**Moving cup target for a festival shooting stall**

**Who and why**
- A university robotics club runs a stall where visitors fire rubber bands at a paper cup. The gun has a laser sight.
- A camera and computer find the laser spot. We need the machine that then moves the cup away from it.

**What it is**
- A table-top planar parallel-link robot that carries one cup about in an upright plane.

**Targets**
- Payload: one 205 ml paper cup, upside down, 5 g, rim 73 mm, base 51 mm, height 80 mm.
- Working field: at least 250 mm wide and 180 mm high.
- Dodge: 75 mm sideways in 0.5 s without shedding the cup.
- Cup level within 5° everywhere in the field.
- After a hit, the cup goes back on without anyone entering the firing line.
- The camera must be able to pick out the moving head by colour.

**Limits**
- Frame within 500 × 150 mm of table. Everything that moves stays inside an opening 1 m wide and 1 m high.
- At most 1.5 kg, to be carried to the stall by hand.
- The table is hired: no holes in it. The robot mustn't tip over through its own moves.
- Indoors, in room light, two days of eight hours, holding the cup up nearly all the time.

**Fits with**
- Bench supply, 7.4 V and 5 A, with a 5.5 × 2.1 mm plug.
- USB from the game computer, which sends the escape point.
- A hook in the stall's ceiling, free for our use.

**Safety**
- One stop control cuts power to the drives.
- A software fault may run the arms to their ends at full speed. Nothing may break.

**Making**
- One robot. Cost matters: middle of the range, a club budget.
- A small prototype workshop makes it. No money for moulds or press tools, and students assemble it with hand tools.

**Design reasoning**

**What the cup asks for**

The cup weighs 5 g, so the robot mostly carries itself. The dodge sets the acceleration. At a sixth of g, 1.6 m/s², 75 mm takes 2√(0.075/1.6) = 0.43 s, and the cup needs a friction coefficient of only 0.17 to stay on. The long load is gravity: the drives hold the linkage up for eight hours, so holding torque must stay well below their rating.

**Two drives on one axis**

I could set the two drives side by side, as in an ordinary five-bar, or put both on one axis. On one axis, four equal bars form a rhombus, and each drive's gravity torque depends on its own arm's angle alone. A fixed weight on that arm's tail then helps in every pose. With the drives apart this is lost, so they share an axis, face to face between two rails.

The bars are 300 mm between pivots. With 400 mm bars, kept 15° off the straight, the cup's top would reach 180 + 773 + 94 = 1,047 mm, through the top of the opening. With 200 mm bars, the field's upper corners use up the reach and a lower corner lays one arm flat. At 300 mm, a field 300 × 200 mm fits from 350 to 550 mm above the axis. Its worst corner puts the right arm at 16°, inside a working range of 15 to 100°. The left arm's range is the mirror image.

**Keeping the cup level**

A third servo at the top could level the platform. It would weigh about 51 g, much the same as the extra upper bar and tie that a linkage needs, so weight doesn't decide. But the servo needs power carried up the arms, and it drops the cup's level whenever power is cut. I use two stacked parallelograms: a levelling arm 80 mm beside the left arm, a tie between their elbows, and a third upper bar to the platform.

The price is a dead point when an arm lies flat. At 15°, an error of 0.2 mm between a pair of bars turns an 80 mm link by 0.2/(80 sin 15°) = 0.01 rad, or 0.55°. In the field only one of the two is that low at a time, so both together make about 0.7°, before any bending. Below 15° the platform could snap through, so a folded tab on its bracket lands on the left upper bar at 12° and holds it.

**Bars and joints**

All bars and the frame are 10 × 10 × 1 mm 6063 tube, sawn and drilled in a jig. An upper bar weighs about 30 g. In solid bar it would be 84 g, and three such bars would add 0.4 N m to the left drive. The servo's peak of 1.5 N m on a section modulus of 98 mm³ gives only 15 MPa; the worst buffer blow, 230 N at 45 mm, gives 114 at the 6 mm hole on the axis, of the alloy's 170.

Each moving seat has two flanged 4 × 7 × 2.5 mm bearings, pressed home to their flanges. Two brass sleeves meet in the middle and take the whole clamp of the M3 pin, so none of it reaches the balls. The right elbow's pin passes through a turned collar whose spigot reaches the tube's front wall, so the tube isn't crushed. The left and levelling bars end in milled 6061 fittings, epoxied and pinned. The tie is M3 rod between two tapped eyes, so its 80 mm can be set and locked.

**What the servos must hold**

The right drive lifts the platform group (50 g), its own upper bar (31 g) and half of the other two: 112 g at 300 mm, or 0.33 N m. With its arm that makes about 0.4. The left drive carries about 146 g, 0.43 N m, and some 0.55 with its two arms and their fittings. A standard low-profile servo gives 0.5 rated, 1.5 peak and 360°/s. Unbalanced, the left one would be overloaded just by holding.

So each lower bar has a tail with a fan of two clear acrylic plates, laser cut and annealed. Steel slugs of 16 mm slide in between the plates, and each is bolted against one plate with a thick washer, 25 g in all. Five weights at 144 mm take off 0.17 N m on the right. Seven on the left and levelling fans take off 0.24. The plates and screws of each fan take off another 0.03. Roughly 0.2 and 0.25 N m remain. A dodge adds an estimated 0.12 at the worst corner, under 0.4 in total, and asks for 65°/s. The fans reach 153 mm from an axis 180 mm up, so they clear the table by 27 mm. The levelling fan's stem is cranked to pass under the front servo.

**Running into the ends**

Both arms at full speed carry about 1 J, by estimate. Hard stops would pass that to the servo shafts, so foam buffers stand 1° outside the working range. Three round ones on turned posts meet the lower bars. The levelling bar has one of its own, because the tie is near its dead point there and couldn't stop it gently. Two slanted blocks meet the tails past upright. They are glued to tabs folded down from the 3 mm sheet cradles under the servo mounts. Nothing soft keeps the arms apart, though: a fault could drive their elbows together between 80 and 100°. A buffer there must be added.

**Getting the cup back**

A slack thread from the ceiling hook holds the cup. Shot off, it dangles; the platform dives under it and lifts it. An infrared switch looks up through a window in the laser-cut MDF platform and reports that the cup is back. Its pulsed beam ignores room light. The printed cover round it is blue, as the camera's mark.

**Leads and control**

The controller stands on the table in a printed box, which saves weight in the robot. The servos' leads hang down to the table. As drawn, the rear one's bend would hang about 20 mm over the table's back edge, so its coupling must be laid 25 mm further forward. The sensor's thin lead is wound along the two right bars, with a slack loop at the elbow. Each servo has its own resettable fuse behind a main one. A latching button cuts the servo rail only, so the controller stays awake. It reads both arm angles before it restarts them slowly.

**Assembly**

The front rail is built up first with mount, cradle, servo, levelling arm and right arm, while a driver still reaches from behind. Cross members, legs and runners follow. The rear half, with the left arm, slides in on to the long elbow pin. Platform, right elbow and controller come last. Weights can be moved without opening a fan, and the box lid lies beside the box while the leads are plugged in.

**Check against the brief**

- Field: met, 300 × 200 mm.
- Dodge: 0.43 s by calculation, without the camera's delay. To be tested.
- Level: about 0.7° from errors of length, plus bending. To be tested.
- Cup recovery: to be tested. The cup may land only about 10 mm off centre before its rim rides on a screw head.
- Colour mark: fitted; to be tested in the stall's light.
- Frame: met, 435 mm over the screw heads × 148 mm over the runners.
- Opening: met. The moving parts sweep 804 mm wide and reach 854 mm high in the working range, and stay within 1 m in the deepest overrun that I expect, 957 mm wide.
- Mass: by estimate about 1.2 kg, or 1.34 kg with the controller and 1.46 kg with both table clamps as well. The thicker sheet and the buffer that are still to come add some 20 g, which is close to the limit. To be weighed.
- Tipping: met for its working moves (at most 2 × 0.4 + 1.2 × 1.6 × 0.18 = 1.15 N m sideways, against 1.2 × 9.81 × 0.169 = 2 N m), to be tested on its clamps for the full-speed fault. A push from behind is another matter: the weight acts about 8 mm in front of the middle of the feet. On bare legs, 1.1 kg at 42 mm from their front edge would resist 0.45 N m, which is only 0.6 N at the platform's highest point, and an upright leg gives a clamp no hold. So at each end a runner of the frame's tube, 148 mm long, is bolted along the outside of the legs' feet. By themselves the runners raise the 0.6 N only to 1 N, so the robot must be clamped to the table whenever it is set up. It stands with the runners' ends at the table's back edge, and a spring clamp reaches past each rear leg on to the runner, 40 mm in. Two clamps of 50 N then resist 2 × 50 × 0.108 + 0.8 = 11.6 N m, or 15 N from behind, and 2 × 50 × 0.04 + 1.0 = 5 N m, or 6 N from the front. The clamps travel loose with the robot, weigh at most 60 g each and must open to the table's thickness plus 10 mm. Before release, a push at the raised platform must show that they hold.
- Holding all day: torque is about half the rating; the servos' heat is to be tested.
- Supply: met at rated torque, 7.4 V and 2 × 0.83 + 0.1 = 1.8 A of 5 A, with a main fuse that holds 2 A and trips at 3.8 A. Two stalled servos ask for 5.1 A until it trips, a dip still to be tested.
- USB: the plug's window is there, but the Nano behind it must still be drawn in.
- Stop: met, but there are no brakes, so an arm may sink on to a buffer.
- Full-speed fault: open until the arms have a buffer between them, then to be tested. I expect up to 230 N on a tail buffer and about as much on that arm's servo shaft, for which I have no rating; the maker must give one. The foam's stiffness has to be checked on the sheet that is bought, since a tail may press through to something hard, and the platform bracket may take a slight set. The cradles' necks bear 190 MPa, over the 160 guaranteed for 5052-H32, so cradles and bracket need thicker sheet.
- Making: no moulds or press tools; students need drivers, hex keys, spanners, crimping pliers, a vice and a soldering iron.
- Cost: not costed. The parts must be priced before ordering.

design.py (build123d, millimetres) builds the pieces and their assembly, and ends with product, the parts list, where each made piece names the folder of its shop programs. Its other words: bodies: what moves as one, the first standing still; joins: how the copies of a body hold; joints: a tree, each at 0 in the pose drawn; flexible: thin and springy; stops: copies that meet at the end of a range; loops: pins that close a linkage; cables: drawn only; order: each copy with the way it comes from, and how far; show: about six seconds of the product at work; beside: lies by the product; prop: only held or worked on; in_place: wound, tied or threaded where it sits; yearly: how many are made in a year; spec: the ratings, loads, sizes and flows of such a product; drives: what moves each axis; tools: tool points with their payload. Part 1 of 3:

FILE: design.py
"""Laser-dodging target: a planar five-bar with two levelling parallelograms that carries a paper cup."""

from math import acos, atan2, cos, degrees, hypot, radians, sin, tan

from build123d import *


# Holes
M3, M3_CLEAR, M3_CLOSE, M3_CORE = 3, 3.2, 3.1, 2.5
M8, M8_CLOSE, M8_CORE, M8_PITCH = 8, 8.4, 6.8, 1.25
TAP_DEPTH, CORE_DEPTH = 8, 10  # blind M3 holes
LEAD_IN = 0.3

# Frame: square tube, three tubes lapped and bolted at each corner
TUBE, WALL = 10, 1
FRAME_LENGTH, FRAME_DEPTH, FRAME_HEIGHT = 430, 120, 195
RUNNER_LENGTH = 148  # lies on the table along the feet of two legs and takes a clamp
RAIL_Y, RAIL_Z = (FRAME_DEPTH - TUBE) / 2, FRAME_HEIGHT - TUBE / 2
RAIL_INSIDE, RAIL_UNDER = RAIL_Y - TUBE / 2, FRAME_HEIGHT - TUBE
CROSS_X, CROSS_Z = (FRAME_LENGTH - TUBE) / 2, RAIL_Z - TUBE
LEG_X, LEG_Y = CROSS_X - TUBE, RAIL_Y - TUBE

# Linkage
LINK, TIE = 300, 80
RIGHT_ANGLE, LEFT_ANGLE = 36, 144
RIGHT_RANGE, LEFT_RANGE = (15, 100), (80, 165)  # the controller also keeps the two arms 30 to 150 apart
DRIVE_X, DRIVE_Z = 46, 180
PIVOT_X = DRIVE_X - TIE
BAR_END, TAIL, LEVELLING_TAIL = 6, 115, 50

# Pivots: two MF74ZZ bearings, pressed home to their flanges. A flanged sleeve slips into each inner ring; the two sleeves meet
# in the middle and take the whole clamp of the M3 pin, so that none of it reaches the balls. Medium retaining compound holds the rings
# on the sleeves where they have settled, with neither play nor preload
BEARING_BORE, BEARING_D, BEARING_WIDTH, FLANGE_D, FLANGE = 4, 7, 2.5, 8.2, 0.6
INNER_RING_D, OUTER_RING_BORE = 4.8, 6.2
PRESS, SEAT_LEAD_IN = 0.01, 0.2
SEAT, SEAT_D = TUBE + 2 * FLANGE, BEARING_D - PRESS  # over the flanges; 7 N7, as tight as these thin rings bear
END_PLAY = 0.3  # takes up the tube's width tolerance of 0.25
SLEEVE_D, SLEEVE_FLANGE_D, SLEEVE_FLANGE, SLEEVE_EDGE = BEARING_BORE - 0.03, 5, 0.75, 0.1
SLEEVE = (SEAT + END_PLAY) / 2  # under its flange
PIVOT_WIDTH = 2 * (SLEEVE + SLEEVE_FLANGE)

# Elbow fittings, collar and tie
FITTING_HEIGHT, FITTING_NOSE, FITTING_NECK, FITTING_CORNER = 12, 6, 9, 1.5
SPIGOT, SPIGOT_LENGTH = 7.8, 12
CROSS_PIN_D, CROSS_PIN_WALL, CROSS_PIN_SLOT = 2, 0.4, 0.2  # ISO 8752 spring pin, 2.3 when free, in drilled holes
CROSS_PIN_AT = FITTING_NECK + SPIGOT_LENGTH / 2
COLLAR_D, COLLAR_HOLE, COLLAR_PLAY, ELBOW_WASHER = 15, 6, 0.1, 0.8
EYE_THICK, EYE_HEIGHT, EYE_REACH = 6, 8, 12
ROD_ENGAGED, EYE_TAP_DEPTH, EYE_CORE_DEPTH = 5, 6.5, 8
ROD_LENGTH = TIE - 2 * (EYE_REACH - ROD_ENGAGED)

# Middle planes of the links, from the back to the front
ARM_Y = 11
UPPER_Y = PIVOT_WIDTH / 2
TIE_Y = -PIVOT_WIDTH - EYE_THICK / 2
LEVELLING_UPPER_Y = TIE_Y - (EYE_THICK + PIVOT_WIDTH) / 2
LEVELLING_Y = LEVELLING_UPPER_Y - PIVOT_WIDTH
ELBOW_SPACER = ARM_Y - SLEEVE  # the long flange of the left arm's front sleeve
COLLAR = ARM_Y - TUBE / 2

# Standard low-profile servo: ears with four holes on 48 x 10, 25-tooth output spline, lead out of the end wall next to the output
SERVO_LENGTH, SERVO_WIDTH, SERVO_DEPTH, SERVO_CORNER, SERVO_OFFSET = 40, 20, 25.5, 2.5, 10
EAR_PITCH, EAR_ROWS, EAR_LENGTH, EAR_WIDTH, EAR_THICK, EAR_HEIGHT = 48, 10, 54, 18, 2.5, 18
GROMMET_D, GROMMET_LENGTH, GROMMET_HEIGHT, CASE_SCREWS, CASE_SCREW_D = 5, 3, 4, (34, 14), 3
BOSS_D, BOSS_HEIGHT, OUTPUT_D, OUTPUT_DEPTH = 13, 1, 8, 6
SPLINE_TEETH, SPLINE_D, SPLINE_ROOT, SPLINE_LENGTH, SPLINE_PLAY = 25, 5.9, 5.3, 3, 0.04
HORN_RADIUS, HORN_WIDTH, HORN_THICK, HORN_HUB_D, HORN_HEIGHT, HORN_PILOT = 20, 8, 3, 10, 5, 6

# Servo mounts, cradles and the levelling arm's lug
MOUNT_DEPTH, MOUNT_HEIGHT, MOUNT_BRIDGE, MOUNT_PLAY, WINDOW_CORNER = 20, 30, 4, 1.2, 2.2  # the play takes cases up to 41 x 21
LEAD_WAY, LEAD_GROOVE, LEAD_SLOT = 6, 4.5, 9  # width; depth of the grommet's groove in the cheek; of the lead's slot from the rail
MOUNT_FOOT_HOLE = RAIL_INSIDE + LEVELLING_Y  # from the rail: the screw heads pass between the levelling fan's plates
FOOT_TAP_DEPTH, FOOT_CORE_DEPTH = 6, 6.8  # short of the ear holes
MOUNT_X = DRIVE_X + SERVO_OFFSET
REAR_MOUNT_X = DRIVE_X - SERVO_OFFSET
POST_D, POST_LENGTH, POST_SPREAD, LEFT_POST_X = 6, 20, 14, -42
CRADLE_THICK, CRADLE_LEFT, CRADLE_PAD, CRADLE_FILLET, CRADLE_CORNER = 3, -49, EAR_LENGTH, 12, 1.5
CRADLE_Z = RAIL_UNDER - POST_LENGTH
LUG_LEFT, LUG_RIGHT, LUG_THICK, LUG_STEP = 4, 8, 5, 5

# Buffers of closed-cell EVA foam, 200 kg/m3, which bears 0.3 MPa pressed in by a quarter, 0.5 by half and 0.7 by three fifths.
# Each is met on its face, just outside the controller's range, and is sized for arms at the full 360 degrees a second
OVERRUN = 1
LOW_STOP, HIGH_STOP = RIGHT_RANGE[0] - OVERRUN, RIGHT_RANGE[1] + OVERRUN  # the left arm's are their mirror image
# Each lower bar comes down on a round buffer on a cross member; the levelling bar has its own, so that the tie needn't stop it.
# A fall from the top puts 40 N on a buffer and 55 N on a servo's shaft; one arm at full speed, 50 and 85 N.
# With both at full speed the bars get to 8.7 and 168.2 degrees, and the lower bars meet nothing hard before 7 and 170
BUFFER_D, BUFFER_HEIGHT, BUFFER_STEM_D, BUFFER_SEAT = 12, 20, 8, 1.5
BUFFER_REACH = [lever - BUFFER_D / 2 for lever in (CROSS_X - DRIVE_X, CROSS_X + DRIVE_X, CROSS_X + PIVOT_X)]  # of the right, left and levelling bar
BUFFER_RISE = [round(DRIVE_Z + reach * tan(radians(LOW_STOP)) - TUBE / 2 / cos(radians(LOW_STOP)) - BUFFER_HEIGHT - RAIL_UNDER) for reach in BUFFER_REACH]
# Past upright, a tail meets the slanted face of a buffer on a tab that is folded down from the cradle's tongue. One arm at full speed puts 85 N on it.
# Both, with the servo still pushing, put 230 N on it and get to 114 and 65.4 degrees, and nothing hard is met before 115 and 64
TAIL_BUFFER_WIDTH, TAIL_BUFFER_LENGTH, TAB_BOTTOM, TAB_RADIUS = 15, 20, 55, 4  # the bottom is below the axis
TAB_X = SERVO_OFFSET + CRADLE_PAD / 2 - CRADLE_THICK  # its inner face, from the axis
TONGUE_X, TONGUE_FILLET, TAB_RELIEF = 16, 18, 4  # the tongue's edge, from the axis; the fillet widens its neck, which bears 190 MPa at the worst
PAD_EDGE = TUBE / 2 + MOUNT_DEPTH  # from the rail's middle, as are the tab's sides
TAB_SIDES = (PAD_EDGE + TAB_RELIEF, RAIL_Y - ARM_Y + TAIL_BUFFER_WIDTH / 2)
TAB_LENGTH = TAB_BOTTOM - (DRIVE_Z - CRADLE_Z) - CRADLE_THICK - TAB_RADIUS  # below the bend

# Fans: a pair of clear plates on each tail. A slug slides in between them at any hole, and a bolt on a thick washer draws it against one plate.
# The twelve weights take off a good half of the linkage's weight; with all holes of the two driven fans filled it is nine tenths
FAN_THICK, FAN_INNER, FAN_HALF_ANGLE, FAN_CORNER = 2, 120, 18, 1.5
FAN_OUTER = 153
INNER_ROW, OUTER_ROW, FAN_PITCH, FAN_HOLES_IN_ROW = 127, 144, 7.5, 5
FAN_SPACER_RADIUS, SPACER_D = 135, 7  # four small holes between the rows; the middle two hold spacers
STEM_START, STEM_ROOT, STEM_NECK = 54, 4.5, 14  # the root lies below the tube's side, which meets the buffer first
TAIL_SCREWS, LEVELLING_SCREWS = (61, 93, 109), (25, 45)
CRANK_START = 19  # clear of the pivot lug
CRANK_UPPER = [(CRANK_START, 5), (LEVELLING_TAIL, 5), (62, -14), (FAN_INNER + 5, -1)]
CRANK_LOWER = [(CRANK_START, -5), (56, -32), (FAN_INNER, -22)]
CRANK_BENDS, CRANK_SPACERS = (10, 25), [(66, -21), (100, -14)]
SLUG_D, SLUG_LENGTH, BALLAST_BOLT = 16, TUBE - 0.1, 16
WASHER_D, WASHER_THICK, WASHER_MOUTH = 15, 4, 9.4  # part of the weight; its countersink clears the fillet under the bolt's head, 9.2 at most
BUTTON_D, BUTTON_HEIGHT, BUTTON_LAND, BUTTON_TOP, BUTTON_KEY, BUTTON_SOCKET = 14, 4.4, 0.7, 6, 5, 2.6  # ISO 7380, M8
# Weights by row and place; the levelling fan's top pair of holes stays empty, since it rises beside the rail
RIGHT_BALLAST = [(OUTER_ROW, k) for k in range(-2, 3)]
LEFT_BALLAST = [(OUTER_ROW, k) for k in range(-1, 2)]
LEVELLING_BALLAST = [*LEFT_BALLAST, (INNER_ROW, 0)]
PLATE_SCREW, PLATE_SCREW_FLANGE, PLATE_NUT_FLANGE, PLATE_NUT_HEIGHT, FASTENER_FLANGE = 20, 7.5, 8, 4.6, 0.7

# Platform, its bracket and the cup
PLATFORM_D, PLATFORM_THICK, PLATFORM_RIM, PLATFORM_HUB_D = 120, 3, 7, 54
SPOKES, SPOKE_WIDTH, CUTOUT_CORNER = 12, 5, 1.5
PLATFORM_Y, PLATFORM_RISE = -10, 11
BRACKET_THICK, BRACKET_RADIUS, BRACKET_LUG, BRACKET_STRIP, BRACKET_CORNER = 1.5, 1.5, 11, 10, 1.5
BRACKET_LUG_Y = (LEVELLING_UPPER_Y - PIVOT_WIDTH / 2, -PIVOT_WIDTH)  # inner faces, left and right
BRACKET_STRIP_Y, BRACKET_SCREW_PITCH = -3, 28
# With the right arm low, the upper parallelogram is near its dead point. Behind the blue cover, a tab of the bracket comes down on the left upper bar
# at this angle between bar and platform, so that neither a fall on to the buffers nor a hand tips the platform over that point
TILT_STOP, TILT_TAB = LOW_STOP - 2, 8
BRACKET_EDGE = BRACKET_STRIP_Y - BRACKET_STRIP / 2  # the strip's front edge, where the tab's bend starts
CUP_RIM_D, CUP_BASE_D, CUP_HEIGHT, CUP_WALL, CUP_BEAD, CUP_RECESS, CUP_SHIFT = 73, 51, 80, 0.35, 2.6, 5, 11

# Cup sensor in its blue cover
COVER_WIDTH, COVER_DEPTH, COVER_HEIGHT, COVER_WALL, COVER_CORNER, COVER_CHAMFER, COVER_BLEND = 45, 27, 37, 0.9, 7, 6, 8
COVER_X, COVER_Y, COVER_GAP = -3, -27, 0.5  # from the middle of the two pivots
COVER_POST_D, COVER_RIB, COVER_SLOT, COVER_SLOT_DEPTH = 7.5, 0.9, 3, 26
INSERT_D, INSERT_LENGTH, INSERT_HOLE = 4, 4, 7
BOARD_THICK, BOARD_CORNER = 1.6, 3
SENSOR_BOARD = (38, 22)
SENSOR_SCREWS, SENSOR_EYE, SENSOR_SOCKET, SENSOR_WINDOW = [(-15, 7), (15, 7)], (0, 6), (0, -6), (16, 9)
# The distance switch reaches from 5 to 150; its lenses stand in the platform's window, 76 below the cup's floor
EYE_BODY, EYE_CARRIER, EYE_LENS_D, EYE_LENS_PITCH = (13.6, 7, 8), (21.6, 8.9, 1.6), 5, 7
HEADER_X, HEADER_PITCH, HEADER_HOLE = -9.5, 2.54, 1

# Leads, and the tape that holds the sensor's lead on the two right bars
SERVO_LEAD, SERVO_CORE, SIGNAL_CORE, SENSOR_CORE, SENSOR_LEAD, STOP_WIRE, THREAD = 2.5, 1.2, 0.8, 0.7, 1.6, 1.9, 0.8
COUPLING_SIZE, COUPLING_SLEEVE, COUPLING_AT, COUPLING_TURN = (10.2, 26, 2.8), (12.2, 17, 4), (17, 60), -7  # of the rear servo's extension lead
TAPE_WIDTH, TAPE_THICK, TAPE_ON_ARM, TAPE_ON_UPPER = 12, 0.15, 115, 220

# Controller board, with JST XH sockets for the servos and the sensor and a JST VH socket for the stop button
CONTROLLER_X, CONTROLLER_Y = -20, -240
CONTROLLER_BOARD = (90, 60)
CONTROLLER_SCREWS = [(x, y) for x in (-26, 26) for y in (-25, 25)]
CONTROLLER_SOCKETS, STOP_SOCKET, JACK_AT, NANO_AT = [(-12, 23), (2, 23), (16, 23)], (-19, -15), (-35, 8), (21, -8)
SERVO_POLES, SENSOR_POLES = 4, 3
SOCKET_END, SOCKET_WIDTH, SOCKET_HEIGHT, SOCKET_WALL, SOCKET_FLOOR, SOCKET_PITCH, SOCKET_HOLE = 2.45, 5.75, 7, 0.8, 1.5, 2.5, 0.95
SOCKET_PIN, PIN_LENGTH, PLUG_HEIGHT, PLUG_KEY = 0.64, 3.4, 8, 1.2
VH_PITCH, VH_HOLE, VH_PIN, VH_PIN_BELOW, VH_PIN_ABOVE = 3.96, 1.7, 1.14, 3.7, 10.9
VH_BODY, VH_BODY_Y, VH_BASE, VH_MATED, VH_WALL, VH_LATCH = (7.86, 6.8), -1.4, 3.2, 16.5, (5.46, 1.7, 9.4), 1
JACK_SIZE, JACK_MOUTH, JACK_AXIS, JACK_BORE, JACK_PIN, JACK_DEPTH = (14.4, 9, 11), 10.7, 6.5, 6.5, 2, 9  # PJ-102AH, for a 5.5 x 2.1 plug
JACK_LEGS, JACK_LEG_D, JACK_HOLE = [(3, 0), (-3, 0), (0, -4.7)], 1.1, 1.6

# Its box, drawn about the board's middle; the lid carries the stop button, and its rib clamps the three leads in their grooves
BOX_LENGTH, BOX_DEPTH, BOX_HEIGHT, BOX_Y, BOX_WALL, BOX_CORNER, LID_THICK = 98, 104, 36, -6, 1.8, 4, 2
BOSS_RISE, PILLAR_D, PILOT_D, PILOT_DEPTH, BOX_SCREW = 8.2, 7, 2.3, 8.6, 9.5
BOARD_SEAT = BOX_WALL + BOSS_RISE
PLUG_WINDOW, USB_WINDOW, WINDOW_GABLE, USB_AXIS = (11, 11), (14, 11), 4, 6  # wide and high, under a gable that prints; above the board
CLAMP_X, CLAMP_LENGTH, CLAMP_THICK, CLAMP_DROP, CLAMP_PLAY, CLAMP_SQUEEZE = CONTROLLER_SOCKETS[1][0], 40, 6, 6, 0.3, 0.15
CLAMP_Y, CLAMP_Z = BOX_Y + (BOX_DEPTH - CLAMP_THICK) / 2, BOX_HEIGHT - CLAMP_DROP
CLAMPED_LEADS = [(x, d) for (x, _), d in zip(CONTROLLER_SOCKETS, (SERVO_LEAD, SERVO_LEAD, SENSOR_LEAD))]
PILLAR_INSET = PILLAR_D / 2 + 1
LID_SCREWS = [*((side * (BOX_LENGTH / 2 - PILLAR_INSET), BOX_Y - BOX_DEPTH / 2 + PILLAR_INSET) for side in (-1, 1)),
              *((CLAMP_X + side * (CLAMP_LENGTH / 2 + PILLAR_INSET), BOX_Y + BOX_DEPTH / 2 - PILLAR_INSET) for side in (-1, 1))]
FOOT_D, FOOT_HEIGHT = 10, 5
FEET = [(sx * (BOX_LENGTH / 2 - FOOT_D), BOX_Y + sy * (BOX_DEPTH / 2 - FOOT_D)) for sx in (-1, 1) for sy in (-1, 1)]
STOP_AT, STOP_THREAD, STOP_PLAY, STOP_NUT, STOP_PITCH = (-26, -44), 16, 0.3, (19, 3), 10  # a 16 mm panel button, M16 x 1
STOP_BEZEL, STOP_STEM, STOP_CAP, STOP_BODY, STOP_TAB = (20, 4), (10, 10), (24, 17), 18, (0.6, 2.8, 5)  # across, and height of the top over the lid

# Holes in the tubes, by their place along the tube
MOUNT_SCREWS = (-EAR_PITCH / 2, EAR_PITCH / 2)
CRADLE_SCREWS = [(x, TUBE / 2 + MOUNT_FOOT_HOLE) for x in MOUNT_SCREWS]
FRONT_POSTS = (LEFT_POST_X, MOUNT_X + POST_SPREAD)
REAR_POSTS = (REAR_MOUNT_X - POST_SPREAD, REAR_MOUNT_X + POST_SPREAD)
HORN_SCREWS = (-HORN_RADIUS, HORN_RADIUS)
HUB_SCREWS = (*HORN_SCREWS, *(-r for r in TAIL_SCREWS))
FRONT_RAIL = dict(start=-FRAME_LENGTH / 2, end=FRAME_LENGTH / 2,
                  down=(-CROSS_X, CROSS_X, *FRONT_POSTS), across=(-LEG_X, LEG_X, PIVOT_X, *(MOUNT_X + x for x in MOUNT_SCREWS)))
REAR_RAIL = dict(start=-FRAME_LENGTH / 2, end=FRAME_LENGTH / 2,
                 down=(-CROSS_X, CROSS_X, *REAR_POSTS), across=(-LEG_X, LEG_X, *(REAR_MOUNT_X + x for x in MOUNT_SCREWS)))
CROSS_MEMBER = dict(start=-FRAME_DEPTH / 2, end=FRAME_DEPTH / 2, across=(-LEG_Y, LEG_Y), down=(-RAIL_Y, RAIL_Y, -ARM_Y, -LEVELLING_Y))  # the last two for buffers
LEG = dict(start=0, end=FRAME_HEIGHT, across=(RAIL_Z,), down=(TUBE / 2, CROSS_Z))
RUNNER = dict(start=-RUNNER_LENGTH / 2, end=RUNNER_LENGTH / 2, across=(-LEG_Y, LEG_Y))
RIGHT_BAR = dict(start=-TAIL, end=LINK + BAR_END, across=HUB_SCREWS, sized=[(0, HORN_PILOT), (LINK, M3_CLOSE)], one_wall=[(LINK, COLLAR_HOLE)])
LEFT_BAR = dict(start=-TAIL, end=LINK - FITTING_NECK, across=HUB_SCREWS, sized=[(0, HORN_PILOT), (LINK - CROSS_PIN_AT, CROSS_PIN_D)])
LEVELLING_BAR = dict(start=-LEVELLING_TAIL, end=LINK - FITTING_NECK, seats=(0,),
                     across=[-r for r in LEVELLING_SCREWS], sized=[(LINK - CROSS_PIN_AT, CROSS_PIN_D)])
UPPER_BAR = dict(start=-BAR_END, end=LINK + BAR_END, seats=(0, LINK))
FRONT_CRADLE = dict(middle=MOUNT_X, left=CRADLE_LEFT, posts=FRONT_POSTS)
REAR_CRADLE = dict(middle=0, left=-CRADLE_PAD / 2, posts=(-POST_SPREAD, POST_SPREAD))

ON_FLOOR = (Align.CENTER, Align.CENTER, Align.MIN)
HANGING = (Align.CENTER, Align.CENTER, Align.MAX)


def polar(radius, angle):
    return radius * cos(radians(angle)), radius * sin(radians(angle))


FAN_SPACERS = [polar(FAN_SPACER_RADIUS, side * FAN_PITCH / 2) for side in (-1, 1)]
EAR_HOLES = [(x, y) for x in MOUNT_SCREWS for y in (-EAR_ROWS / 2, EAR_ROWS / 2)]
BRACKET_LUGS = list(zip((-TIE / 2, TIE / 2), BRACKET_LUG_Y))
BRACKET_SCREWS = [(side * BRACKET_SCREW_PITCH / 2, BRACKET_STRIP_Y) for side in (-1, 1)]


# ---------------------------------------------------------------- tubes

def drilled_tube(start, end, across=(), down=(), sized=(), seats=(), one_wall=()):
    """Square tube along X, with M3 holes across and down it. sized: (place, diameter) across; seats are reamed for the bearings; one_wall holes open the back wall only."""
    front, back = Plane.XZ.offset(TUBE / 2), Plane.ZX.offset(TUBE / 2)
    with BuildPart() as tube:
        with BuildSketch(Plane.YZ.offset(start)):
            Rectangle(TUBE, TUBE)
            Rectangle(TUBE - 2 * WALL, TUBE - 2 * WALL, mode=Mode.SUBTRACT)
        extrude(amount=end - start)
        for x, d in [*((x, M3_CLEAR) for x in across), *sized]:
            with Locations(front.location * Pos(x, 0)):
                Hole(d / 2)
        for x in down:
            with Locations((x, 0, TUBE / 2)):
                Hole(M3_CLEAR / 2)
        for x in seats:
            with Locations(front.location * Pos(x, 0), back.location * Pos(0, x)):
                CounterSinkHole(SEAT_D / 2, BEARING_D / 2 + SEAT_LEAD_IN, TUBE / 2, 90)
        for x, d in one_wall:
            with Locations(back.location * Pos(0, x)):
                Hole(d / 2, TUBE / 2)
    return tube.part


def make_front_rail():
    return drilled_tube(**FRONT_RAIL)


def make_rear_rail():
    return drilled_tube(**REAR_RAIL)


def make_cross_member():
    return drilled_tube(**CROSS_MEMBER)


def make_runner():
    return drilled_tube(**RUNNER)


def make_leg():
    return drilled_tube(**LEG)


def make_right_bar():
    return drilled_tube(**RIGHT_BAR)


def make_left_bar():
    return drilled_tube(**LEFT_BAR)


def make_levelling_bar():
    return drilled_tube(**LEVELLING_BAR)


def make_upper_bar():
    return drilled_tube(**UPPER_BAR)


# ---------------------------------------------------------------- milled pieces

def make_servo_mount():
    """Two cheeks joined by a frame at the servo's ears; Z runs from the rail to the ears."""
    with BuildPart() as mount:
        Box(EAR_LENGTH, MOUNT_HEIGHT, MOUNT_DEPTH, align=ON_FLOOR)
        with BuildSketch():
            RectangleRounded(SERVO_LENGTH + MOUNT_PLAY, SERVO_WIDTH + MOUNT_PLAY, WINDOW_CORNER)
        extrude(amount=MOUNT_DEPTH, mode=Mode.SUBTRACT)
        Box(SERVO_LENGTH + MOUNT_PLAY, MOUNT_HEIGHT, MOUNT_DEPTH - MOUNT_BRIDGE, align=ON_FLOOR, mode=Mode.SUBTRACT)
        with BuildSketch():  # the grommet slides down this groove
            with Locations((-(SERVO_LENGTH + MOUNT_PLAY) / 2, 0)):
                SlotOverall(2 * LEAD_GROOVE, LEAD_WAY)
        extrude(amount=MOUNT_DEPTH, mode=Mode.SUBTRACT)
        Box(EAR_LENGTH / 2, LEAD_WAY, LEAD_SLOT, align=(Align.MAX, Align.CENTER, Align.MIN), mode=Mode.SUBTRACT)  # the lead's way out
        ears = [Pos(x, y, MOUNT_DEPTH) for x, y in EAR_HOLES]
        rail = [Pos(x, DRIVE_Z - RAIL_Z, 0) * Rot(180, 0, 0) for x in MOUNT_SCREWS]
        feet = [Pos(x, MOUNT_HEIGHT / 2, MOUNT_FOOT_HOLE) * Rot(-90, 0, 0) for x in MOUNT_SCREWS]
        for places, core, thread in (([*ears, *rail], CORE_DEPTH, TAP_DEPTH), (feet, FOOT_CORE_DEPTH, FOOT_TAP_DEPTH)):
            with Locations(*places):
                Hole(M3_CORE / 2, core)
                CounterSinkHole(M3 / 2, M3 / 2 + SEAT_LEAD_IN, thread, 90)
    return mount.part


def make_pivot_lug():
    """Hangs behind the front rail; its step bears under the rail so that one screw holds it. Z points forward."""
    bottom, top, step = CRADLE_Z - DRIVE_Z, FRAME_HEIGHT - DRIVE_Z, RAIL_UNDER - DRIVE_Z
    with BuildPart() as lug:
        with Locations((-LUG_LEFT, bottom)):
            Box(LUG_LEFT + LUG_RIGHT, top - bottom, LUG_THICK, align=Align.MIN)
            Box(LUG_LEFT + LUG_RIGHT, step - bottom, LUG_THICK + LUG_STEP, align=Align.MIN)
        with Locations(Rot(180, 0, 0), Pos(0, RAIL_Z - DRIVE_Z, LUG_THICK)):
            CounterSinkHole(M3 / 2, M3 / 2 + SEAT_LEAD_IN, counter_sink_angle=90)
    return lug.part


def make_elbow_fitting():
    """Solid end of a left lower bar, with the bearing seat at its origin and a spigot for the tube."""
    with BuildPart() as fitting:
        with BuildSketch(Plane.XY.offset(-TUBE / 2)) as head:
            with Locations((-FITTING_NECK, 0)):
                Rectangle(FITTING_NECK + FITTING_NOSE, FITTING_HEIGHT, align=(Align.MIN, Align.CENTER))
            fillet(head.vertices().group_by(Axis.X)[-1], FITTING_CORNER)
        extrude(amount=TUBE)
        with BuildSketch(Plane.YZ.offset(-FITTING_NECK)):
            RectangleRounded(SPIGOT, SPIGOT, WALL)
        extrude(amount=-SPIGOT_LENGTH)
        chamfer(fitting.faces().sort_by(Axis.X)[0].edges(), LEAD_IN)
        with Locations(Pos(0, 0, TUBE / 2), Pos(0, 0, -TUBE / 2) * Rot(180, 0, 0)):
            CounterSinkHole(SEAT_D / 2, BEARING_D / 2 + LEAD_IN, TUBE, 90)
        with Locations((-CROSS_PIN_AT, 0, TUBE / 2)):
            Hole(CROSS_PIN_D / 2)
    return fitting.part


def make_tie_eye():
    with BuildPart() as eye:
        with BuildSketch(Plane.XY.offset(-EYE_THICK / 2)):
            Circle(EYE_HEIGHT / 2)
            Rectangle(EYE_REACH, EYE_HEIGHT, align=(Align.MIN, Align.CENTER))
        extrude(amount=EYE_THICK)
        with Locations((0, 0, EYE_THICK / 2)):
            CounterSinkHole(M3_CLOSE / 2, M3_CLOSE / 2 + LEAD_IN, counter_sink_angle=90)
        with Locations(Plane.YZ.offset(EYE_REACH)):
            Hole(M3_CORE / 2, EYE_CORE_DEPTH)
            CounterSinkHole(M3 / 2, M3 / 2 + SEAT_LEAD_IN, EYE_TAP_DEPTH, 90)
    return eye.part


# ---------------------------------------------------------------- turned pieces

def ring(outside, bore, length, edge=0):
    with BuildPart() as bush:
        Cylinder(outside / 2, length, align=ON_FLOOR)
        if edge:
            chamfer(bush.edges().filter_by(GeomType.CIRCLE), edge)
        Cylinder(bore / 2, length, align=ON_FLOOR, mode=Mode.SUBTRACT)
    return bush.part


def make_cradle_post():
    return ring(POST_D, M3_CLEAR, POST_LENGTH, LEAD_IN)


def make_plate_spacer():
    return ring(SPACER_D, M3_CLEAR, TUBE, LEAD_IN)


def make_ballast_slug():
    """Tapped M8, and a little shorter than the gap between the plates."""
    with BuildPart() as slug:
        Cylinder(SLUG_D / 2, SLUG_LENGTH, align=HANGING)
        chamfer(slug.edges().filter_by(GeomType.CIRCLE), LEAD_IN)
        with Locations(Pos(), Pos(0, 0, -SLUG_LENGTH) * Rot(180, 0, 0)):
            CounterSinkHole(M8 / 2, M8 / 2 + LEAD_IN, counter_sink_angle=90)
    return slug.part


def make_ballast_washer():
    """Its flat face, at Z = 0, lies on the acrylic."""
    with BuildPart() as washer:
        Cylinder(WASHER_D / 2, WASHER_THICK, align=ON_FLOOR)
        chamfer(washer.edges().filter_by(GeomType.CIRCLE), LEAD_IN)
        with Locations((0, 0, WASHER_THICK)):
            CounterSinkHole(M8_CLOSE / 2, WASHER_MOUTH / 2, counter_sink_angle=90)
    return washer.part


def buffer_post(height):
    """A stem, tapped from below, under a seat as wide as the buffer."""
    with BuildPart() as post:
        Cylinder(BUFFER_STEM_D / 2, height, align=ON_FLOOR)
        with Locations((0, 0, height)):
            Cylinder(BUFFER_D / 2, BUFFER_SEAT, align=HANGING)
        ends = post.edges().filter_by(GeomType.CIRCLE).group_by(Axis.Z)
        chamfer(ends[0] + ends[-1] + ends[1].sort_by(SortBy.RADIUS)[-1:], LEAD_IN)
        with Locations(Rot(180, 0, 0)):
            Hole(M3_CORE / 2, CORE_DEPTH)
            CounterSinkHole(M3 / 2, M3 / 2 + SEAT_LEAD_IN, TAP_DEPTH, 90)
    return post.part


def make_right_buffer_post():
    return buffer_post(BUFFER_RISE[0])


def make_left_buffer_post():
    return buffer_post(BUFFER_RISE[1])


def make_levelling_buffer_post():
    return buffer_post(BUFFER_RISE[2])


def flanged_sleeve(flange):
    """The end that meets its fellow in the middle of the seat is at Z = 0."""
    with BuildPart() as sleeve:
        Cylinder(SLEEVE_D / 2, SLEEVE, align=ON_FLOOR)
        chamfer(sleeve.edges().sort_by(Axis.Z)[0], SLEEVE_EDGE)
        with Locations((0, 0, SLEEVE + flange)):
            Cylinder(SLEEVE_FLANGE_D / 2, flange, align=HANGING)
            CounterSinkHole(M3_CLOSE / 2, M3_CLOSE / 2 + LEAD_IN, counter_sink_angle=90)
    return sleeve.part


def make_bearing_sleeve():
    return flanged_sleeve(SLEEVE_FLANGE)


def make_elbow_spacer():
    return flanged_sleeve(ELBOW_SPACER)


def make_elbow_collar():
    """Spaces the right elbow; its spigot reaches the tube's front wall, so the pin can't crush the tube."""
    with BuildPart() as collar:
        Cylinder(COLLAR_D / 2, COLLAR, align=HANGING)
        Cylinder((COLLAR_HOLE - COLLAR_PLAY) / 2, TUBE - WALL, align=ON_FLOOR)
        ends = collar.edges().filter_by(GeomType.CIRCLE).group_by(Axis.Z)
        chamfer(ends[0] + ends[-1] + ends[1].sort_by(SortBy.RADIUS)[-1:], LEAD_IN)
        with Locations((0, 0, TUBE - WALL)):
            Hole(M3_CLOSE / 2)
    return collar.part


# ---------------------------------------------------------------- laser-cut pieces

def cradle_blank(middle, left):
    """The flat part, drawn about its rail's middle line: a strip from left, a pad under the servo mount at middle, and a tongue as far as the tab's bend."""
    axis, pad_left, right = middle - SERVO_OFFSET, middle - CRADLE_PAD / 2, middle + CRADLE_PAD / 2
    edge, bend = axis + TONGUE_X, axis + TAB_X - TAB_RADIUS
    with BuildSketch() as blank:
        with Locations((left, -TUBE / 2)):
            Rectangle(right - left, TUBE, align=Align.MIN)
        with Locations((pad_left, -TUBE / 2)):
            Rectangle(CRADLE_PAD, TUBE + MOUNT_DEPTH, align=Align.MIN)
        with Locations((edge, PAD_EDGE)):
            Rectangle(bend - edge, TAB_SIDES[1] - PAD_EDGE, align=Align.MIN)
        if left < pad_left:
            fillet(blank.vertices().sort_by_distance((pad_left, TUBE / 2, 0))[0], CRADLE_FILLET)
        fillet(blank.vertices().sort_by_distance((edge, PAD_EDGE, 0))[0], TONGUE_FILLET)
        fillet([v for v in blank.vertices() if v.X in (left, right) or (v.X, v.Y) in ((pad_left, PAD_EDGE), (edge, TAB_SIDES[1]))], CRADLE_CORNER)
        with Locations((bend, PAD_EDGE + TAB_RELIEF / 2)):
            Circle(TAB_RELIEF / 2, mode=Mode.SUBTRACT)
    return blank.sketch


def cradle(middle, left, posts):
    """The screws of the posts are tapped into the strip; the tab hangs from the tongue."""
    tab_x, tab_y, tab_width = middle - SERVO_OFFSET + TAB_X, sum(TAB_SIDES) / 2, TAB_SIDES[1] - TAB_SIDES[0]
    with BuildPart() as plate:
        extrude(cradle_blank(middle, left), amount=CRADLE_THICK)
        with BuildSketch(Plane.XZ.offset(-tab_y)), Locations((tab_x - TAB_RADIUS, -TAB_RADIUS)):
            Circle(TAB_RADIUS + CRADLE_THICK)
            Circle(TAB_RADIUS, mode=Mode.SUBTRACT)
            Rectangle(tab_width, tab_width, align=Align.MIN, mode=Mode.INTERSECT)
        extrude(amount=tab_width / 2, both=True)
        with BuildSketch(Plane.YZ.offset(tab_x)) as tab:
            with Locations((tab_y, -TAB_RADIUS)):
                Rectangle(tab_width, TAB_LENGTH, align=(Align.CENTER, Align.MAX))
            fillet(tab.vertices().group_by(Axis.Y)[0], CRADLE_CORNER)
        extrude(amount=CRADLE_THICK)
        with Locations(*((x, 0, CRADLE_THICK) for x in posts)):
            CounterSinkHole(M3 / 2, M3 / 2 + SEAT_LEAD_IN, counter_sink_angle=90)
        with Locations((middle, 0, CRADLE_THICK)), Locations(*CRADLE_SCREWS):
            Hole(M3_CLEAR / 2)
    return plate.part


def make_front_cradle():
    return cradle(**FRONT_CRADLE)


def make_rear_cradle():
    return cradle(**REAR_CRADLE)


def make_buffer():
    with BuildPart() as buffer:
        Cylinder(BUFFER_D / 2, BUFFER_HEIGHT, align=ON_FLOOR)
    return buffer.part


def make_tail_buffer():
    """Its back, X = 0, is glued to the tab, flush with the tab's bottom at Y = 0; its face leans as the tail does at the stop."""
    lean = radians(HIGH_STOP - 90)
    low, high = (TAB_X - TUBE / 2 / cos(lean) - (TAB_BOTTOM - y) * tan(lean) for y in (0, TAIL_BUFFER_LENGTH))
    with BuildPart() as buffer:
        with BuildSketch():
            Polygon((0, 0), (0, TAIL_BUFFER_LENGTH), (-high, TAIL_BUFFER_LENGTH), (-low, 0), align=None)
        extrude(amount=TAIL_BUFFER_WIDTH)
    return buffer.part


def fan_plate(stem, screws):
    """A sector with two rows of ballast holes on a stem; the arm's axis is the origin and the tail runs along +X."""
    with BuildPart() as plate:
        with BuildSketch() as outline:
            with BuildLine():
                inner = CenterArc((0, 0), FAN_INNER, -FAN_HALF_ANGLE, 2 * FAN_HALF_ANGLE)
                outer = CenterArc((0, 0), FAN_OUTER, -FAN_HALF_ANGLE, 2 * FAN_HALF_ANGLE)
                Line(inner @ 0, outer @ 0)
                Line(inner @ 1, outer @ 1)
            make_face()
            fillet(outline.vertices(), FAN_CORNER)
            add(stem)
            for radius, count, d in ((INNER_ROW, FAN_HOLES_IN_ROW, M8_CLOSE), (OUTER_ROW, FAN_HOLES_IN_ROW, M8_CLOSE), (FAN_SPACER_RADIUS, FAN_HOLES_IN_ROW - 1, M3_CLEAR)):
                spread = (count - 1) * FAN_PITCH
                with PolarLocations(radius, count, -spread / 2, spread, endpoint=True):
                    Circle(d / 2, mode=Mode.SUBTRACT)
            with Locations(*screws):
                Circle(M3_CLEAR / 2, mode=Mode.SUBTRACT)
        extrude(amount=FAN_THICK)
    return plate.part


def make_fan_plate():
    with BuildSketch() as stem:
        Polygon((STEM_START, -STEM_ROOT), (FAN_INNER, -STEM_NECK), (FAN_INNER, STEM_NECK), (STEM_START, STEM_ROOT), align=None)
        fillet(stem.vertices().group_by(Axis.X)[0], FAN_CORNER)
    return fan_plate(stem.sketch, [(r, 0) for r in TAIL_SCREWS])


def make_cranked_fan_plate():
    """The stem dips so that it passes under the front servo when the arm is low."""
    with BuildSketch() as stem:
        Polygon(*CRANK_LOWER, *CRANK_UPPER[::-1], align=None)
        for corner, radius in zip((CRANK_UPPER[2], CRANK_LOWER[1], CRANK_UPPER[1], CRANK_UPPER[0], CRANK_LOWER[0]), (*CRANK_BENDS, *[FAN_CORNER] * 3)):
            fillet(stem.vertices().sort_by_distance((*corner, 0))[0], radius)
    return fan_plate(stem.sketch, [*((r, 0) for r in LEVELLING_SCREWS), *CRANK_SPACERS])


def make_platform():
    """A spoked wheel; the cup's rim lies on the spokes and the sensor looks up through the hub."""
    with BuildPart() as platform:
        with BuildSketch() as cutouts:
            Circle(PLATFORM_D / 2 - PLATFORM_RIM)
            Circle(PLATFORM_HUB_D / 2, mode=Mode.SUBTRACT)
            with PolarLocations(PLATFORM_D / 4, SPOKES):
                Rectangle(PLATFORM_D / 2, SPOKE_WIDTH, mode=Mode.SUBTRACT)
            fillet(cutouts.vertices(), CUTOUT_CORNER)
        with BuildSketch():
            Circle(PLATFORM_D / 2)
        extrude(amount=PLATFORM_THICK)
        extrude(cutouts.sketch, amount=PLATFORM_THICK, mode=Mode.SUBTRACT)
        with Locations((0, -PLATFORM_Y, PLATFORM_THICK)):
            with Locations(*BRACKET_SCREWS):
                Hole(M3_CLEAR / 2)
            with Locations((COVER_X, COVER_Y)), Locations(*SENSOR_SCREWS):
                Hole(M3_CLEAR / 2)
        with BuildSketch():
            with Locations((COVER_X, COVER_Y - PLATFORM_Y)), Locations(SENSOR_EYE):
                RectangleRounded(*SENSOR_WINDOW, CUTOUT_CORNER)
        extrude(amount=PLATFORM_THICK, mode=Mode.SUBTRACT)
    return platform.part


def bracket_top():
    """The bracket's flat part: a strip, an arm to the start of each lug's bend, and a relief on each side of the tab."""
    with BuildSketch() as top:
        with Locations((0, BRACKET_STRIP_Y)):
            Rectangle(TIE + BRACKET_LUG, BRACKET_STRIP)
        for x, inside in BRACKET_LUGS:
            with Locations((x, BRACKET_STRIP_Y)):
                Rectangle(BRACKET_LUG, BRACKET_STRIP_Y - inside - BRACKET_RADIUS, align=(Align.CENTER, Align.MAX))
        fillet(top.vertices().filter_by_position(Axis.Y, BRACKET_EDGE, BRACKET_STRIP), BRACKET_CORNER)
        with Locations(*BRACKET_SCREWS):
            Circle(M3_CLEAR / 2, mode=Mode.SUBTRACT)
        with Locations((0, BRACKET_EDGE)), GridLocations(TILT_TAB + BRACKET_THICK, 0, 2, 1):
            Circle(BRACKET_THICK / 2, mode=Mode.SUBTRACT)
    return top.sketch


def tilt_tab(start):
    """The bracket's tab, from start down to an edge that leans as the left upper bar does at the stop; Y = 0 is the bracket's top."""
    lean, half = radians(TILT_STOP), TILT_TAB / 2
    left, right = (TUBE / 2 / cos(lean) - PLATFORM_RISE - (TIE / 2 - x) * tan(lean) for x in (-half, half))
    with BuildSketch() as tab:
        Polygon((half, start), (-half, start), (-half, left), (half, right), align=None)
        fillet(tab.vertices().sort_by(Axis.Y)[:2], BRACKET_CORNER)
    return tab.sketch


def make_platform_bracket():
    """Lies under the platform, with a lug folded down in front of each upper bar and a tab over the left one; its top is at Z = 0."""
    outside, tab_inside = BRACKET_RADIUS + BRACKET_THICK, BRACKET_EDGE - BRACKET_RADIUS
    with BuildPart() as bracket:
        extrude(bracket_top(), amount=-BRACKET_THICK)
        for x, inside, width in [*((*lug, BRACKET_LUG) for lug in BRACKET_LUGS), (0, tab_inside, TILT_TAB)]:
            with BuildSketch(Plane.YZ.offset(x)):
                with Locations((inside + BRACKET_RADIUS, -outside)):
                    Circle(outside)
                    Circle(BRACKET_RADIUS, mode=Mode.SUBTRACT)
                    Rectangle(width, width, align=(Align.MAX, Align.MIN), mode=Mode.INTERSECT)
            extrude(amount=width / 2, both=True)
        for x, inside in BRACKET_LUGS:
            with BuildSketch(Plane.XZ.offset(-inside)):
                with Locations((x, -PLATFORM_RISE)):
                    Circle(BRACKET_LUG / 2)
                    Rectangle(BRACKET_LUG, PLATFORM_RISE - outside, align=(Align.CENTER, Align.MIN))
                    Circle(M3_CLEAR / 2, mode=Mode.SUBTRACT)
            extrude(amount=BRACKET_THICK)
        with BuildSketch(Plane.XZ.offset(-tab_inside)):
            add(tilt_tab(-outside))
        extrude(amount=BRACKET_THICK)
    return bracket.part


# ---------------------------------------------------------------- covers and boards

def make_sensor_cover():
    """Open at the top; its posts carry the board, and the lead leaves by the slot."""
    post_top = COVER_HEIGHT + COVER_GAP - TUBE - BOARD_THICK
    with BuildPart() as hollow:
        with BuildSketch(Plane.XY.offset(COVER_WALL)):
            RectangleRounded(COVER_WIDTH - 2 * COVER_WALL, COVER_DEPTH - 2 * COVER_WALL, COVER_CORNER - COVER_WALL)
        extrude(amount=COVER_HEIGHT)
        chamfer(hollow.faces().sort_by(Axis.Z)[0].edges(), COVER_CHAMFER - COVER_WALL / 2)
        fillet(hollow.edges().filter_by(Plane.XY).group_by(Axis.Z)[1], COVER_BLEND - COVER_WALL)
        with BuildSketch():  # posts, ribbed to the walls
            for x, y in SENSOR_SCREWS:
                with Locations((x, y)):
                    Circle(COVER_POST_D / 2)
                    Rectangle(COVER_RIB, COVER_DEPTH / 2 - y, align=(Align.CENTER, Align.MIN))
                    Rectangle(COVER_WIDTH / 2 - abs(x), COVER_RIB, align=(Align.MIN if x > 0 else Align.MAX, Align.CENTER))
        extrude(amount=post_top, mode=Mode.SUBTRACT)
    with BuildPart() as cover:
        with BuildSketch():
            RectangleRounded(COVER_WIDTH, COVER_DEPTH, COVER_CORNER)
        extrude(amount=COVER_HEIGHT)
        chamfer(cover.faces().sort_by(Axis.Z)[0].edges(), COVER_CHAMFER)  # the round edge ends in a slope on the bed
        fillet(cover.edges().filter_by(Plane.XY).group_by(Axis.Z)[1], COVER_BLEND)
        add(hollow.part, mode=Mode.SUBTRACT)
        with Locations(*((x, y, post_top) for x, y in SENSOR_SCREWS)):
            Hole(INSERT_D / 2, INSERT_HOLE)
        with Locations((COVER_WIDTH / 2, SENSOR_SOCKET[1], COVER_HEIGHT)):
            Box(4 * COVER_WALL, COVER_SLOT, COVER_SLOT_DEPTH, align=HANGING, mode=Mode.SUBTRACT)
    return cover.part


def make_sensor_board():
    with BuildPart() as board:
        with BuildSketch():
            RectangleRounded(*SENSOR_BOARD, BOARD_CORNER)
            with Locations(*SENSOR_SCREWS):
                Circle(M3_CLEAR / 2, mode=Mode.SUBTRACT)
            with Locations(SENSOR_SOCKET), GridLocations(SOCKET_PITCH, 0, SENSOR_POLES, 1):
                Circle(SOCKET_HOLE / 2, mode=Mode.SUBTRACT)
            with Locations(SENSOR_EYE), Locations((HEADER_X, 0)), GridLocations(0, HEADER_PITCH, 1, 3):
                Circle(HEADER_HOLE / 2, mode=Mode.SUBTRACT)
        extrude(amount=BOARD_THICK)
    return board.part


def make_controller_board():
    with BuildPart() as board:
        with BuildSketch():
            RectangleRounded(*CONTROLLER_BOARD, BOARD_CORNER)
            with Locations(*CONTROLLER_SCREWS):
                Circle(M3_CLEAR / 2, mode=Mode.SUBTRACT)
            for place, poles in zip(CONTROLLER_SOCKETS, (SERVO_POLES, SERVO_POLES, SENSOR_POLES)):
                with Locations(place), GridLocations(SOCKET_PITCH, 0, poles, 1):
                    Circle(SOCKET_HOLE / 2, mode=Mode.SUBTRACT)
            with Locations(STOP_SOCKET), GridLocations(VH_PITCH, 0, 2, 1):
                Circle(VH_HOLE / 2, mode=Mode.SUBTRACT)
            with Locations(JACK_AT), Locations(*JACK_LEGS):
                Circle(JACK_HOLE / 2, mode=Mode.SUBTRACT)
        extrude(amount=BOARD_THICK)
    return board.part


def make_controller_box():
    """A tray with bosses for the board, pillars for the lid, windows for the supply and USB plugs, and a thick rear wall grooved for the leads."""
    board_top = BOARD_SEAT + BOARD_THICK
    with BuildPart() as box:
        with BuildSketch(), Locations((0, BOX_Y)):
            RectangleRounded(BOX_LENGTH, BOX_DEPTH, BOX_CORNER)
        extrude(amount=BOX_HEIGHT)
        offset(amount=-BOX_WALL, openings=box.faces().sort_by(Axis.Z)[-1])
        chamfer(box.faces().sort_by(Axis.Z)[0].edges(), LEAD_IN)
        with Locations((0, 0, BOX_WALL)):
            with Locations(*CONTROLLER_SCREWS):
                Cylinder(PILLAR_D / 2, BOSS_RISE, align=ON_FLOOR)
            with Locations(*LID_SCREWS):
                Cylinder(PILLAR_D / 2, BOX_HEIGHT - BOX_WALL, align=ON_FLOOR)
            with Locations((CLAMP_X, CLAMP_Y)):
                Box(CLAMP_LENGTH + 2 * PILLAR_INSET, CLAMP_THICK, BOX_HEIGHT - BOX_WALL, align=ON_FLOOR)
        with Locations(*((x, y, BOARD_SEAT) for x, y in CONTROLLER_SCREWS), *((x, y, BOX_HEIGHT) for x, y in LID_SCREWS)):
            CounterSinkHole(PILOT_D / 2, M3 / 2, PILOT_DEPTH, 90)
        with Locations((CLAMP_X, CLAMP_Y, CLAMP_Z)):
            Box(CLAMP_LENGTH, CLAMP_THICK, CLAMP_DROP, align=ON_FLOOR, mode=Mode.SUBTRACT)
        with BuildSketch(Plane.XZ.offset(-CLAMP_Y)):
            for x, d in CLAMPED_LEADS:
                with Locations((x, CLAMP_Z)):
                    SlotOverall(2 * d * (1 - CLAMP_SQUEEZE), d, rotation=90)
        extrude(amount=CLAMP_THICK / 2, both=True, mode=Mode.SUBTRACT)
        for side, y, axis, (wide, high) in ((-1, JACK_AT[1], JACK_AXIS, PLUG_WINDOW), (1, NANO_AT[1], USB_AXIS, USB_WINDOW)):
            with BuildSketch(Plane.YZ.offset(side * BOX_LENGTH / 2)) as window:
                with Locations((y, board_top + axis - high / 2)):
                    Rectangle(wide, high + WINDOW_GABLE, align=(Align.CENTER, Align.MIN))
                chamfer(window.vertices().group_by(Axis.Y)[-1], WINDOW_GABLE)
            extrude(amount=BOX_WALL, both=True, mode=Mode.SUBTRACT)
    return box.part


def make_controller_lid():
    """Its underside is at Z = 0."""
    with BuildPart() as lid:
        with BuildSketch(), Locations((0, BOX_Y)):
            RectangleRounded(BOX_LENGTH, BOX_DEPTH, BOX_CORNER)
        extrude(amount=LID_THICK)
        chamfer(lid.faces().sort_by(Axis.Z)[-1].edges(), LEAD_IN)
        with Locations((CLAMP_X, CLAMP_Y)):
            Box(CLAMP_LENGTH - 2 * CLAMP_PLAY, CLAMP_THICK, CLAMP_DROP, align=HANGING)
        chamfer(lid.faces().sort_by(Axis.Z)[0].edges(), 2 * LEAD_IN)
        with Locations((0, 0, LID_THICK)):
            with Locations(*LID_SCREWS):
                Hole(M3_CLEAR / 2)
            with Locations(STOP_AT):
                Hole((STOP_THREAD + STOP_PLAY) / 2)
    return lid.part

# ---------------------------------------------------------------- bought parts

def spline(play=0):
    """The 25-tooth servo spline."""
    with BuildSketch() as teeth:
        Polygon(*(polar(((SPLINE_ROOT if k % 2 else SPLINE_D) + play) / 2, k * 180 / SPLINE_TEETH) for k in range(2 * SPLINE_TEETH)), align=None)
    return teeth.sketch


def make_servo_case():
    """The output is on the Z axis and the back of the case at Z = 0."""
    with BuildPart() as case:
        with BuildSketch():
            with Locations((SERVO_OFFSET, 0)):
                RectangleRounded(SERVO_LENGTH, SERVO_WIDTH, SERVO_CORNER)
        extrude(amount=SERVO_DEPTH)
        chamfer(case.edges().group_by(Axis.Z)[0] + case.edges().group_by(Axis.Z)[-1], 2 * LEAD_IN)
        with BuildSketch(Plane.XY.offset(EAR_HEIGHT)):
            with Locations((SERVO_OFFSET, 0)):
                RectangleRounded(EAR_LENGTH, EAR_WIDTH, WALL)
                with Locations(*EAR_HOLES):
                    Circle(M3_CLEAR / 2, mode=Mode.SUBTRACT)
        extrude(amount=EAR_THICK)
        with Locations((0, 0, SERVO_DEPTH + BOSS_HEIGHT)):
            Cylinder(BOSS_D / 2, 2 * BOSS_HEIGHT, align=HANGING)
            Hole(OUTPUT_D / 2 + SPLINE_PLAY, OUTPUT_DEPTH)
        with Locations((SERVO_OFFSET, 0)), GridLocations(*CASE_SCREWS, 2, 2):
            Cylinder(CASE_SCREW_D / 2, WALL, align=ON_FLOOR, mode=Mode.SUBTRACT)
        with Locations(Pos(SERVO_OFFSET - SERVO_LENGTH / 2, 0, GROMMET_HEIGHT) * Rot(0, 90, 0)):
            Cylinder(GROMMET_D / 2, GROMMET_LENGTH, align=HANGING)
    return case.part


def make_servo_output():
    """The tip of the spline is at Z = 0."""
    shoulder = SERVO_BACK - ARM_Y - TUBE / 2 - HORN_HEIGHT + SPLINE_LENGTH - SERVO_DEPTH - BOSS_HEIGHT
    with BuildPart() as output:
        extrude(spline(), amount=-shoulder)
        with Locations((0, 0, -shoulder)):
            Cylinder(OUTPUT_D / 2, OUTPUT_DEPTH, align=HANGING)
        Hole(M3 / 2, OUTPUT_DEPTH)
    return output.part


def make_servo_horn():
    """The face that carries the bar is at Z = 0."""
    with BuildPart() as horn:
        with BuildSketch():
            SlotCenterToCenter(2 * HORN_RADIUS, HORN_WIDTH)
        extrude(amount=-HORN_THICK)
        Cylinder(HORN_HUB_D / 2, HORN_HEIGHT, align=HANGING)
        extrude(Pos(0, 0, -HORN_HEIGHT) * spline(SPLINE_PLAY), amount=SPLINE_LENGTH, mode=Mode.SUBTRACT)
        Hole(M3_CLEAR / 2)
        with GridLocations(2 * HORN_RADIUS, 0, 2, 1):
            Hole(M3 / 2)
    return horn.part


def make_bearing_outer():
    """The outside of the flange is at Z = 0."""
    with BuildPart() as outer:
        Cylinder(BEARING_D / 2, BEARING_WIDTH, align=HANGING)
        Cylinder(FLANGE_D / 2, FLANGE, align=HANGING)
        Hole(INNER_RING_D / 2 + 0.05)
        with Locations(Pos(), Pos(0, 0, -BEARING_WIDTH) * Rot(180, 0, 0)):
            Hole(OUTER_RING_BORE / 2, SEAT_LEAD_IN)  # the shields lie below the rings' faces
    return outer.part


def make_bearing_inner():
    with BuildPart() as inner:
        Cylinder(INNER_RING_D / 2, BEARING_WIDTH, align=HANGING)
        Hole(BEARING_BORE / 2)
    return inner.part


def make_paper_cup():
    """Upside down, its rolled rim on Z = 0."""
    mouth, base = CUP_RIM_D / 2 - CUP_BEAD + CUP_WALL, CUP_BASE_D / 2
    with BuildPart() as cup:
        with BuildSketch(Plane.XZ):
            Polygon((mouth - CUP_WALL / 2, CUP_BEAD / 2), (mouth + CUP_WALL, CUP_BEAD / 2), (base, CUP_HEIGHT), (base - 2 * CUP_WALL, CUP_HEIGHT),
                    (base - CUP_WALL, CUP_HEIGHT - CUP_RECESS), (0, CUP_HEIGHT - CUP_RECESS), (0, CUP_HEIGHT - CUP_RECESS - CUP_WALL),
                    (base + CUP_WALL / 2, CUP_HEIGHT - CUP_RECESS - CUP_WALL), align=None)
            with Locations(((CUP_RIM_D - CUP_BEAD) / 2, CUP_BEAD / 2)):
                Circle(CUP_BEAD / 2)
        revolve(axis=Axis.Z)
    return cup.part


def make_socket(poles=SENSOR_POLES):
    """JST XH."""
    span = (poles - 1) * SOCKET_PITCH
    length = span + 2 * SOCKET_END
    with BuildPart() as socket:
        Box(length, SOCKET_WIDTH, SOCKET_HEIGHT, align=ON_FLOOR)
        with Locations((0, 0, SOCKET_FLOOR)):
            Box(length - 2 * SOCKET_WALL, SOCKET_WIDTH - 2 * SOCKET_WALL, SOCKET_HEIGHT, align=ON_FLOOR, mode=Mode.SUBTRACT)
            with Locations((0, -SOCKET_WIDTH / 2)), GridLocations(span, 0, 2, 1):
                Box(PLUG_KEY, SOCKET_WIDTH / 2, SOCKET_HEIGHT, align=ON_FLOOR, mode=Mode.SUBTRACT)
        with GridLocations(SOCKET_PITCH, 0, poles, 1):
            Box(SOCKET_PIN, SOCKET_PIN, PIN_LENGTH, align=HANGING)
    return socket.part


def make_plug(poles=SENSOR_POLES):
    span = (poles - 1) * SOCKET_PITCH
    length = span + 2 * SOCKET_END
    with BuildPart() as plug:
        Box(length - 2 * SOCKET_WALL, SOCKET_WIDTH - 2 * SOCKET_WALL, PLUG_HEIGHT, align=ON_FLOOR)
        with Locations((0, SOCKET_WALL - SOCKET_WIDTH / 2)), GridLocations(span, 0, 2, 1):
            Box(PLUG_KEY, 2 * SOCKET_WALL, PLUG_HEIGHT, align=ON_FLOOR)
        with Locations((0, 0, PLUG_HEIGHT)):
            Box(length, SOCKET_WIDTH, SOCKET_WALL, align=HANGING)
    return plug.part


def make_stop_socket():
    """JST VH; the wall behind its two posts keys the plug and takes its latch."""
    with BuildPart() as socket:
        with Locations((0, VH_BODY_Y)):
            Box(*VH_BODY, VH_BASE, align=ON_FLOOR)
            with Locations((0, VH_BODY[1] / 2)):
                Box(*VH_WALL, align=(Align.CENTER, Align.MIN, Align.MIN))
        with Locations((0, 0, -VH_PIN_BELOW)), GridLocations(VH_PITCH, 0, 2, 1):
            Box(VH_PIN, VH_PIN, VH_PIN_BELOW + VH_PIN_ABOVE, align=ON_FLOOR)
    return socket.part


def make_stop_plug():
    """Drawn as it sits on its socket, whose underside is at Z = 0."""
    back, (wall_length, wall, wall_top) = VH_BODY_Y + VH_BODY[1] / 2, VH_WALL
    with BuildPart() as plug:
        with Locations((0, VH_BODY_Y, VH_BASE)):
            Box(*VH_BODY, VH_MATED - VH_BASE, align=ON_FLOOR)
        with Locations((0, back, wall_top)):
            Box(wall_length, wall, VH_LATCH, align=(Align.CENTER, Align.MIN, Align.MIN))
            with Locations((0, wall)):
                Box(wall_length, VH_LATCH, wall_top, align=(Align.CENTER, Align.MIN, Align.CENTER))
        with GridLocations(VH_PITCH, 0, 2, 1):
            Box(VH_PIN, VH_PIN, VH_PIN_ABOVE, align=ON_FLOOR, mode=Mode.SUBTRACT)
    return plug.part


def make_stop_switch():
    """Its bezel stands on Z = 0."""
    with BuildPart() as switch:
        for d, top in (STOP_BEZEL, STOP_STEM):
            Cylinder(d / 2, top, align=ON_FLOOR)
        with Locations((0, 0, STOP_STEM[1])):
            Cylinder(STOP_CAP[0] / 2, STOP_CAP[1] - STOP_STEM[1], align=ON_FLOOR)
        fillet(switch.edges().group_by(Axis.Z)[-1], (STOP_CAP[1] - STOP_STEM[1]) / 2)
        Cylinder(STOP_THREAD / 2, STOP_BODY, align=HANGING)
        with Locations((0, 0, -STOP_BODY)), GridLocations(STOP_PITCH, 0, 2, 1):
            Box(*STOP_TAB, align=HANGING)
    return switch.part


def make_cup_sensor():
    """The distance switch on its carrier, which stands on a three-pin header; Z = 0 is the top of the sensor board."""
    with BuildPart() as sensor:
        with Locations((HEADER_X, 0)):
            Box(HEADER_PITCH, 3 * HEADER_PITCH, HEADER_PITCH, align=ON_FLOOR)
            with GridLocations(0, HEADER_PITCH, 1, 3):
                Box(SOCKET_PIN, SOCKET_PIN, PIN_LENGTH, align=HANGING)
        with Locations((0, 0, HEADER_PITCH)):
            Box(*EYE_CARRIER, align=ON_FLOOR)
            with Locations((0, 0, EYE_CARRIER[2])):
                Box(*EYE_BODY, align=ON_FLOOR)
                with Locations((0, 0, EYE_BODY[2])), GridLocations(EYE_LENS_PITCH, 0, 2, 1):
                    Hole(EYE_LENS_D / 2, LEAD_IN)
    return sensor.part


def make_lead_coupling():
    """A servo plug in the sleeve of an extension lead's socket, along Y."""
    with BuildPart() as coupling:
        Box(*COUPLING_SIZE)
        Box(*COUPLING_SLEEVE)
    return coupling.part


def make_power_jack():
    """Its mouth faces -X."""
    with BuildPart() as jack:
        with Locations((-JACK_MOUTH, 0)):
            Box(*JACK_SIZE, align=(Align.MIN, Align.CENTER, Align.MIN))
        with BuildSketch(Plane.YZ.offset(-JACK_MOUTH)):
            with Locations((0, JACK_AXIS)):
                Circle(JACK_BORE / 2)
                Circle(JACK_PIN / 2, mode=Mode.SUBTRACT)
        extrude(amount=JACK_DEPTH, mode=Mode.SUBTRACT)
        with Locations(*JACK_LEGS):
            Cylinder(JACK_LEG_D / 2, PIN_LENGTH, align=HANGING)
    return jack.part
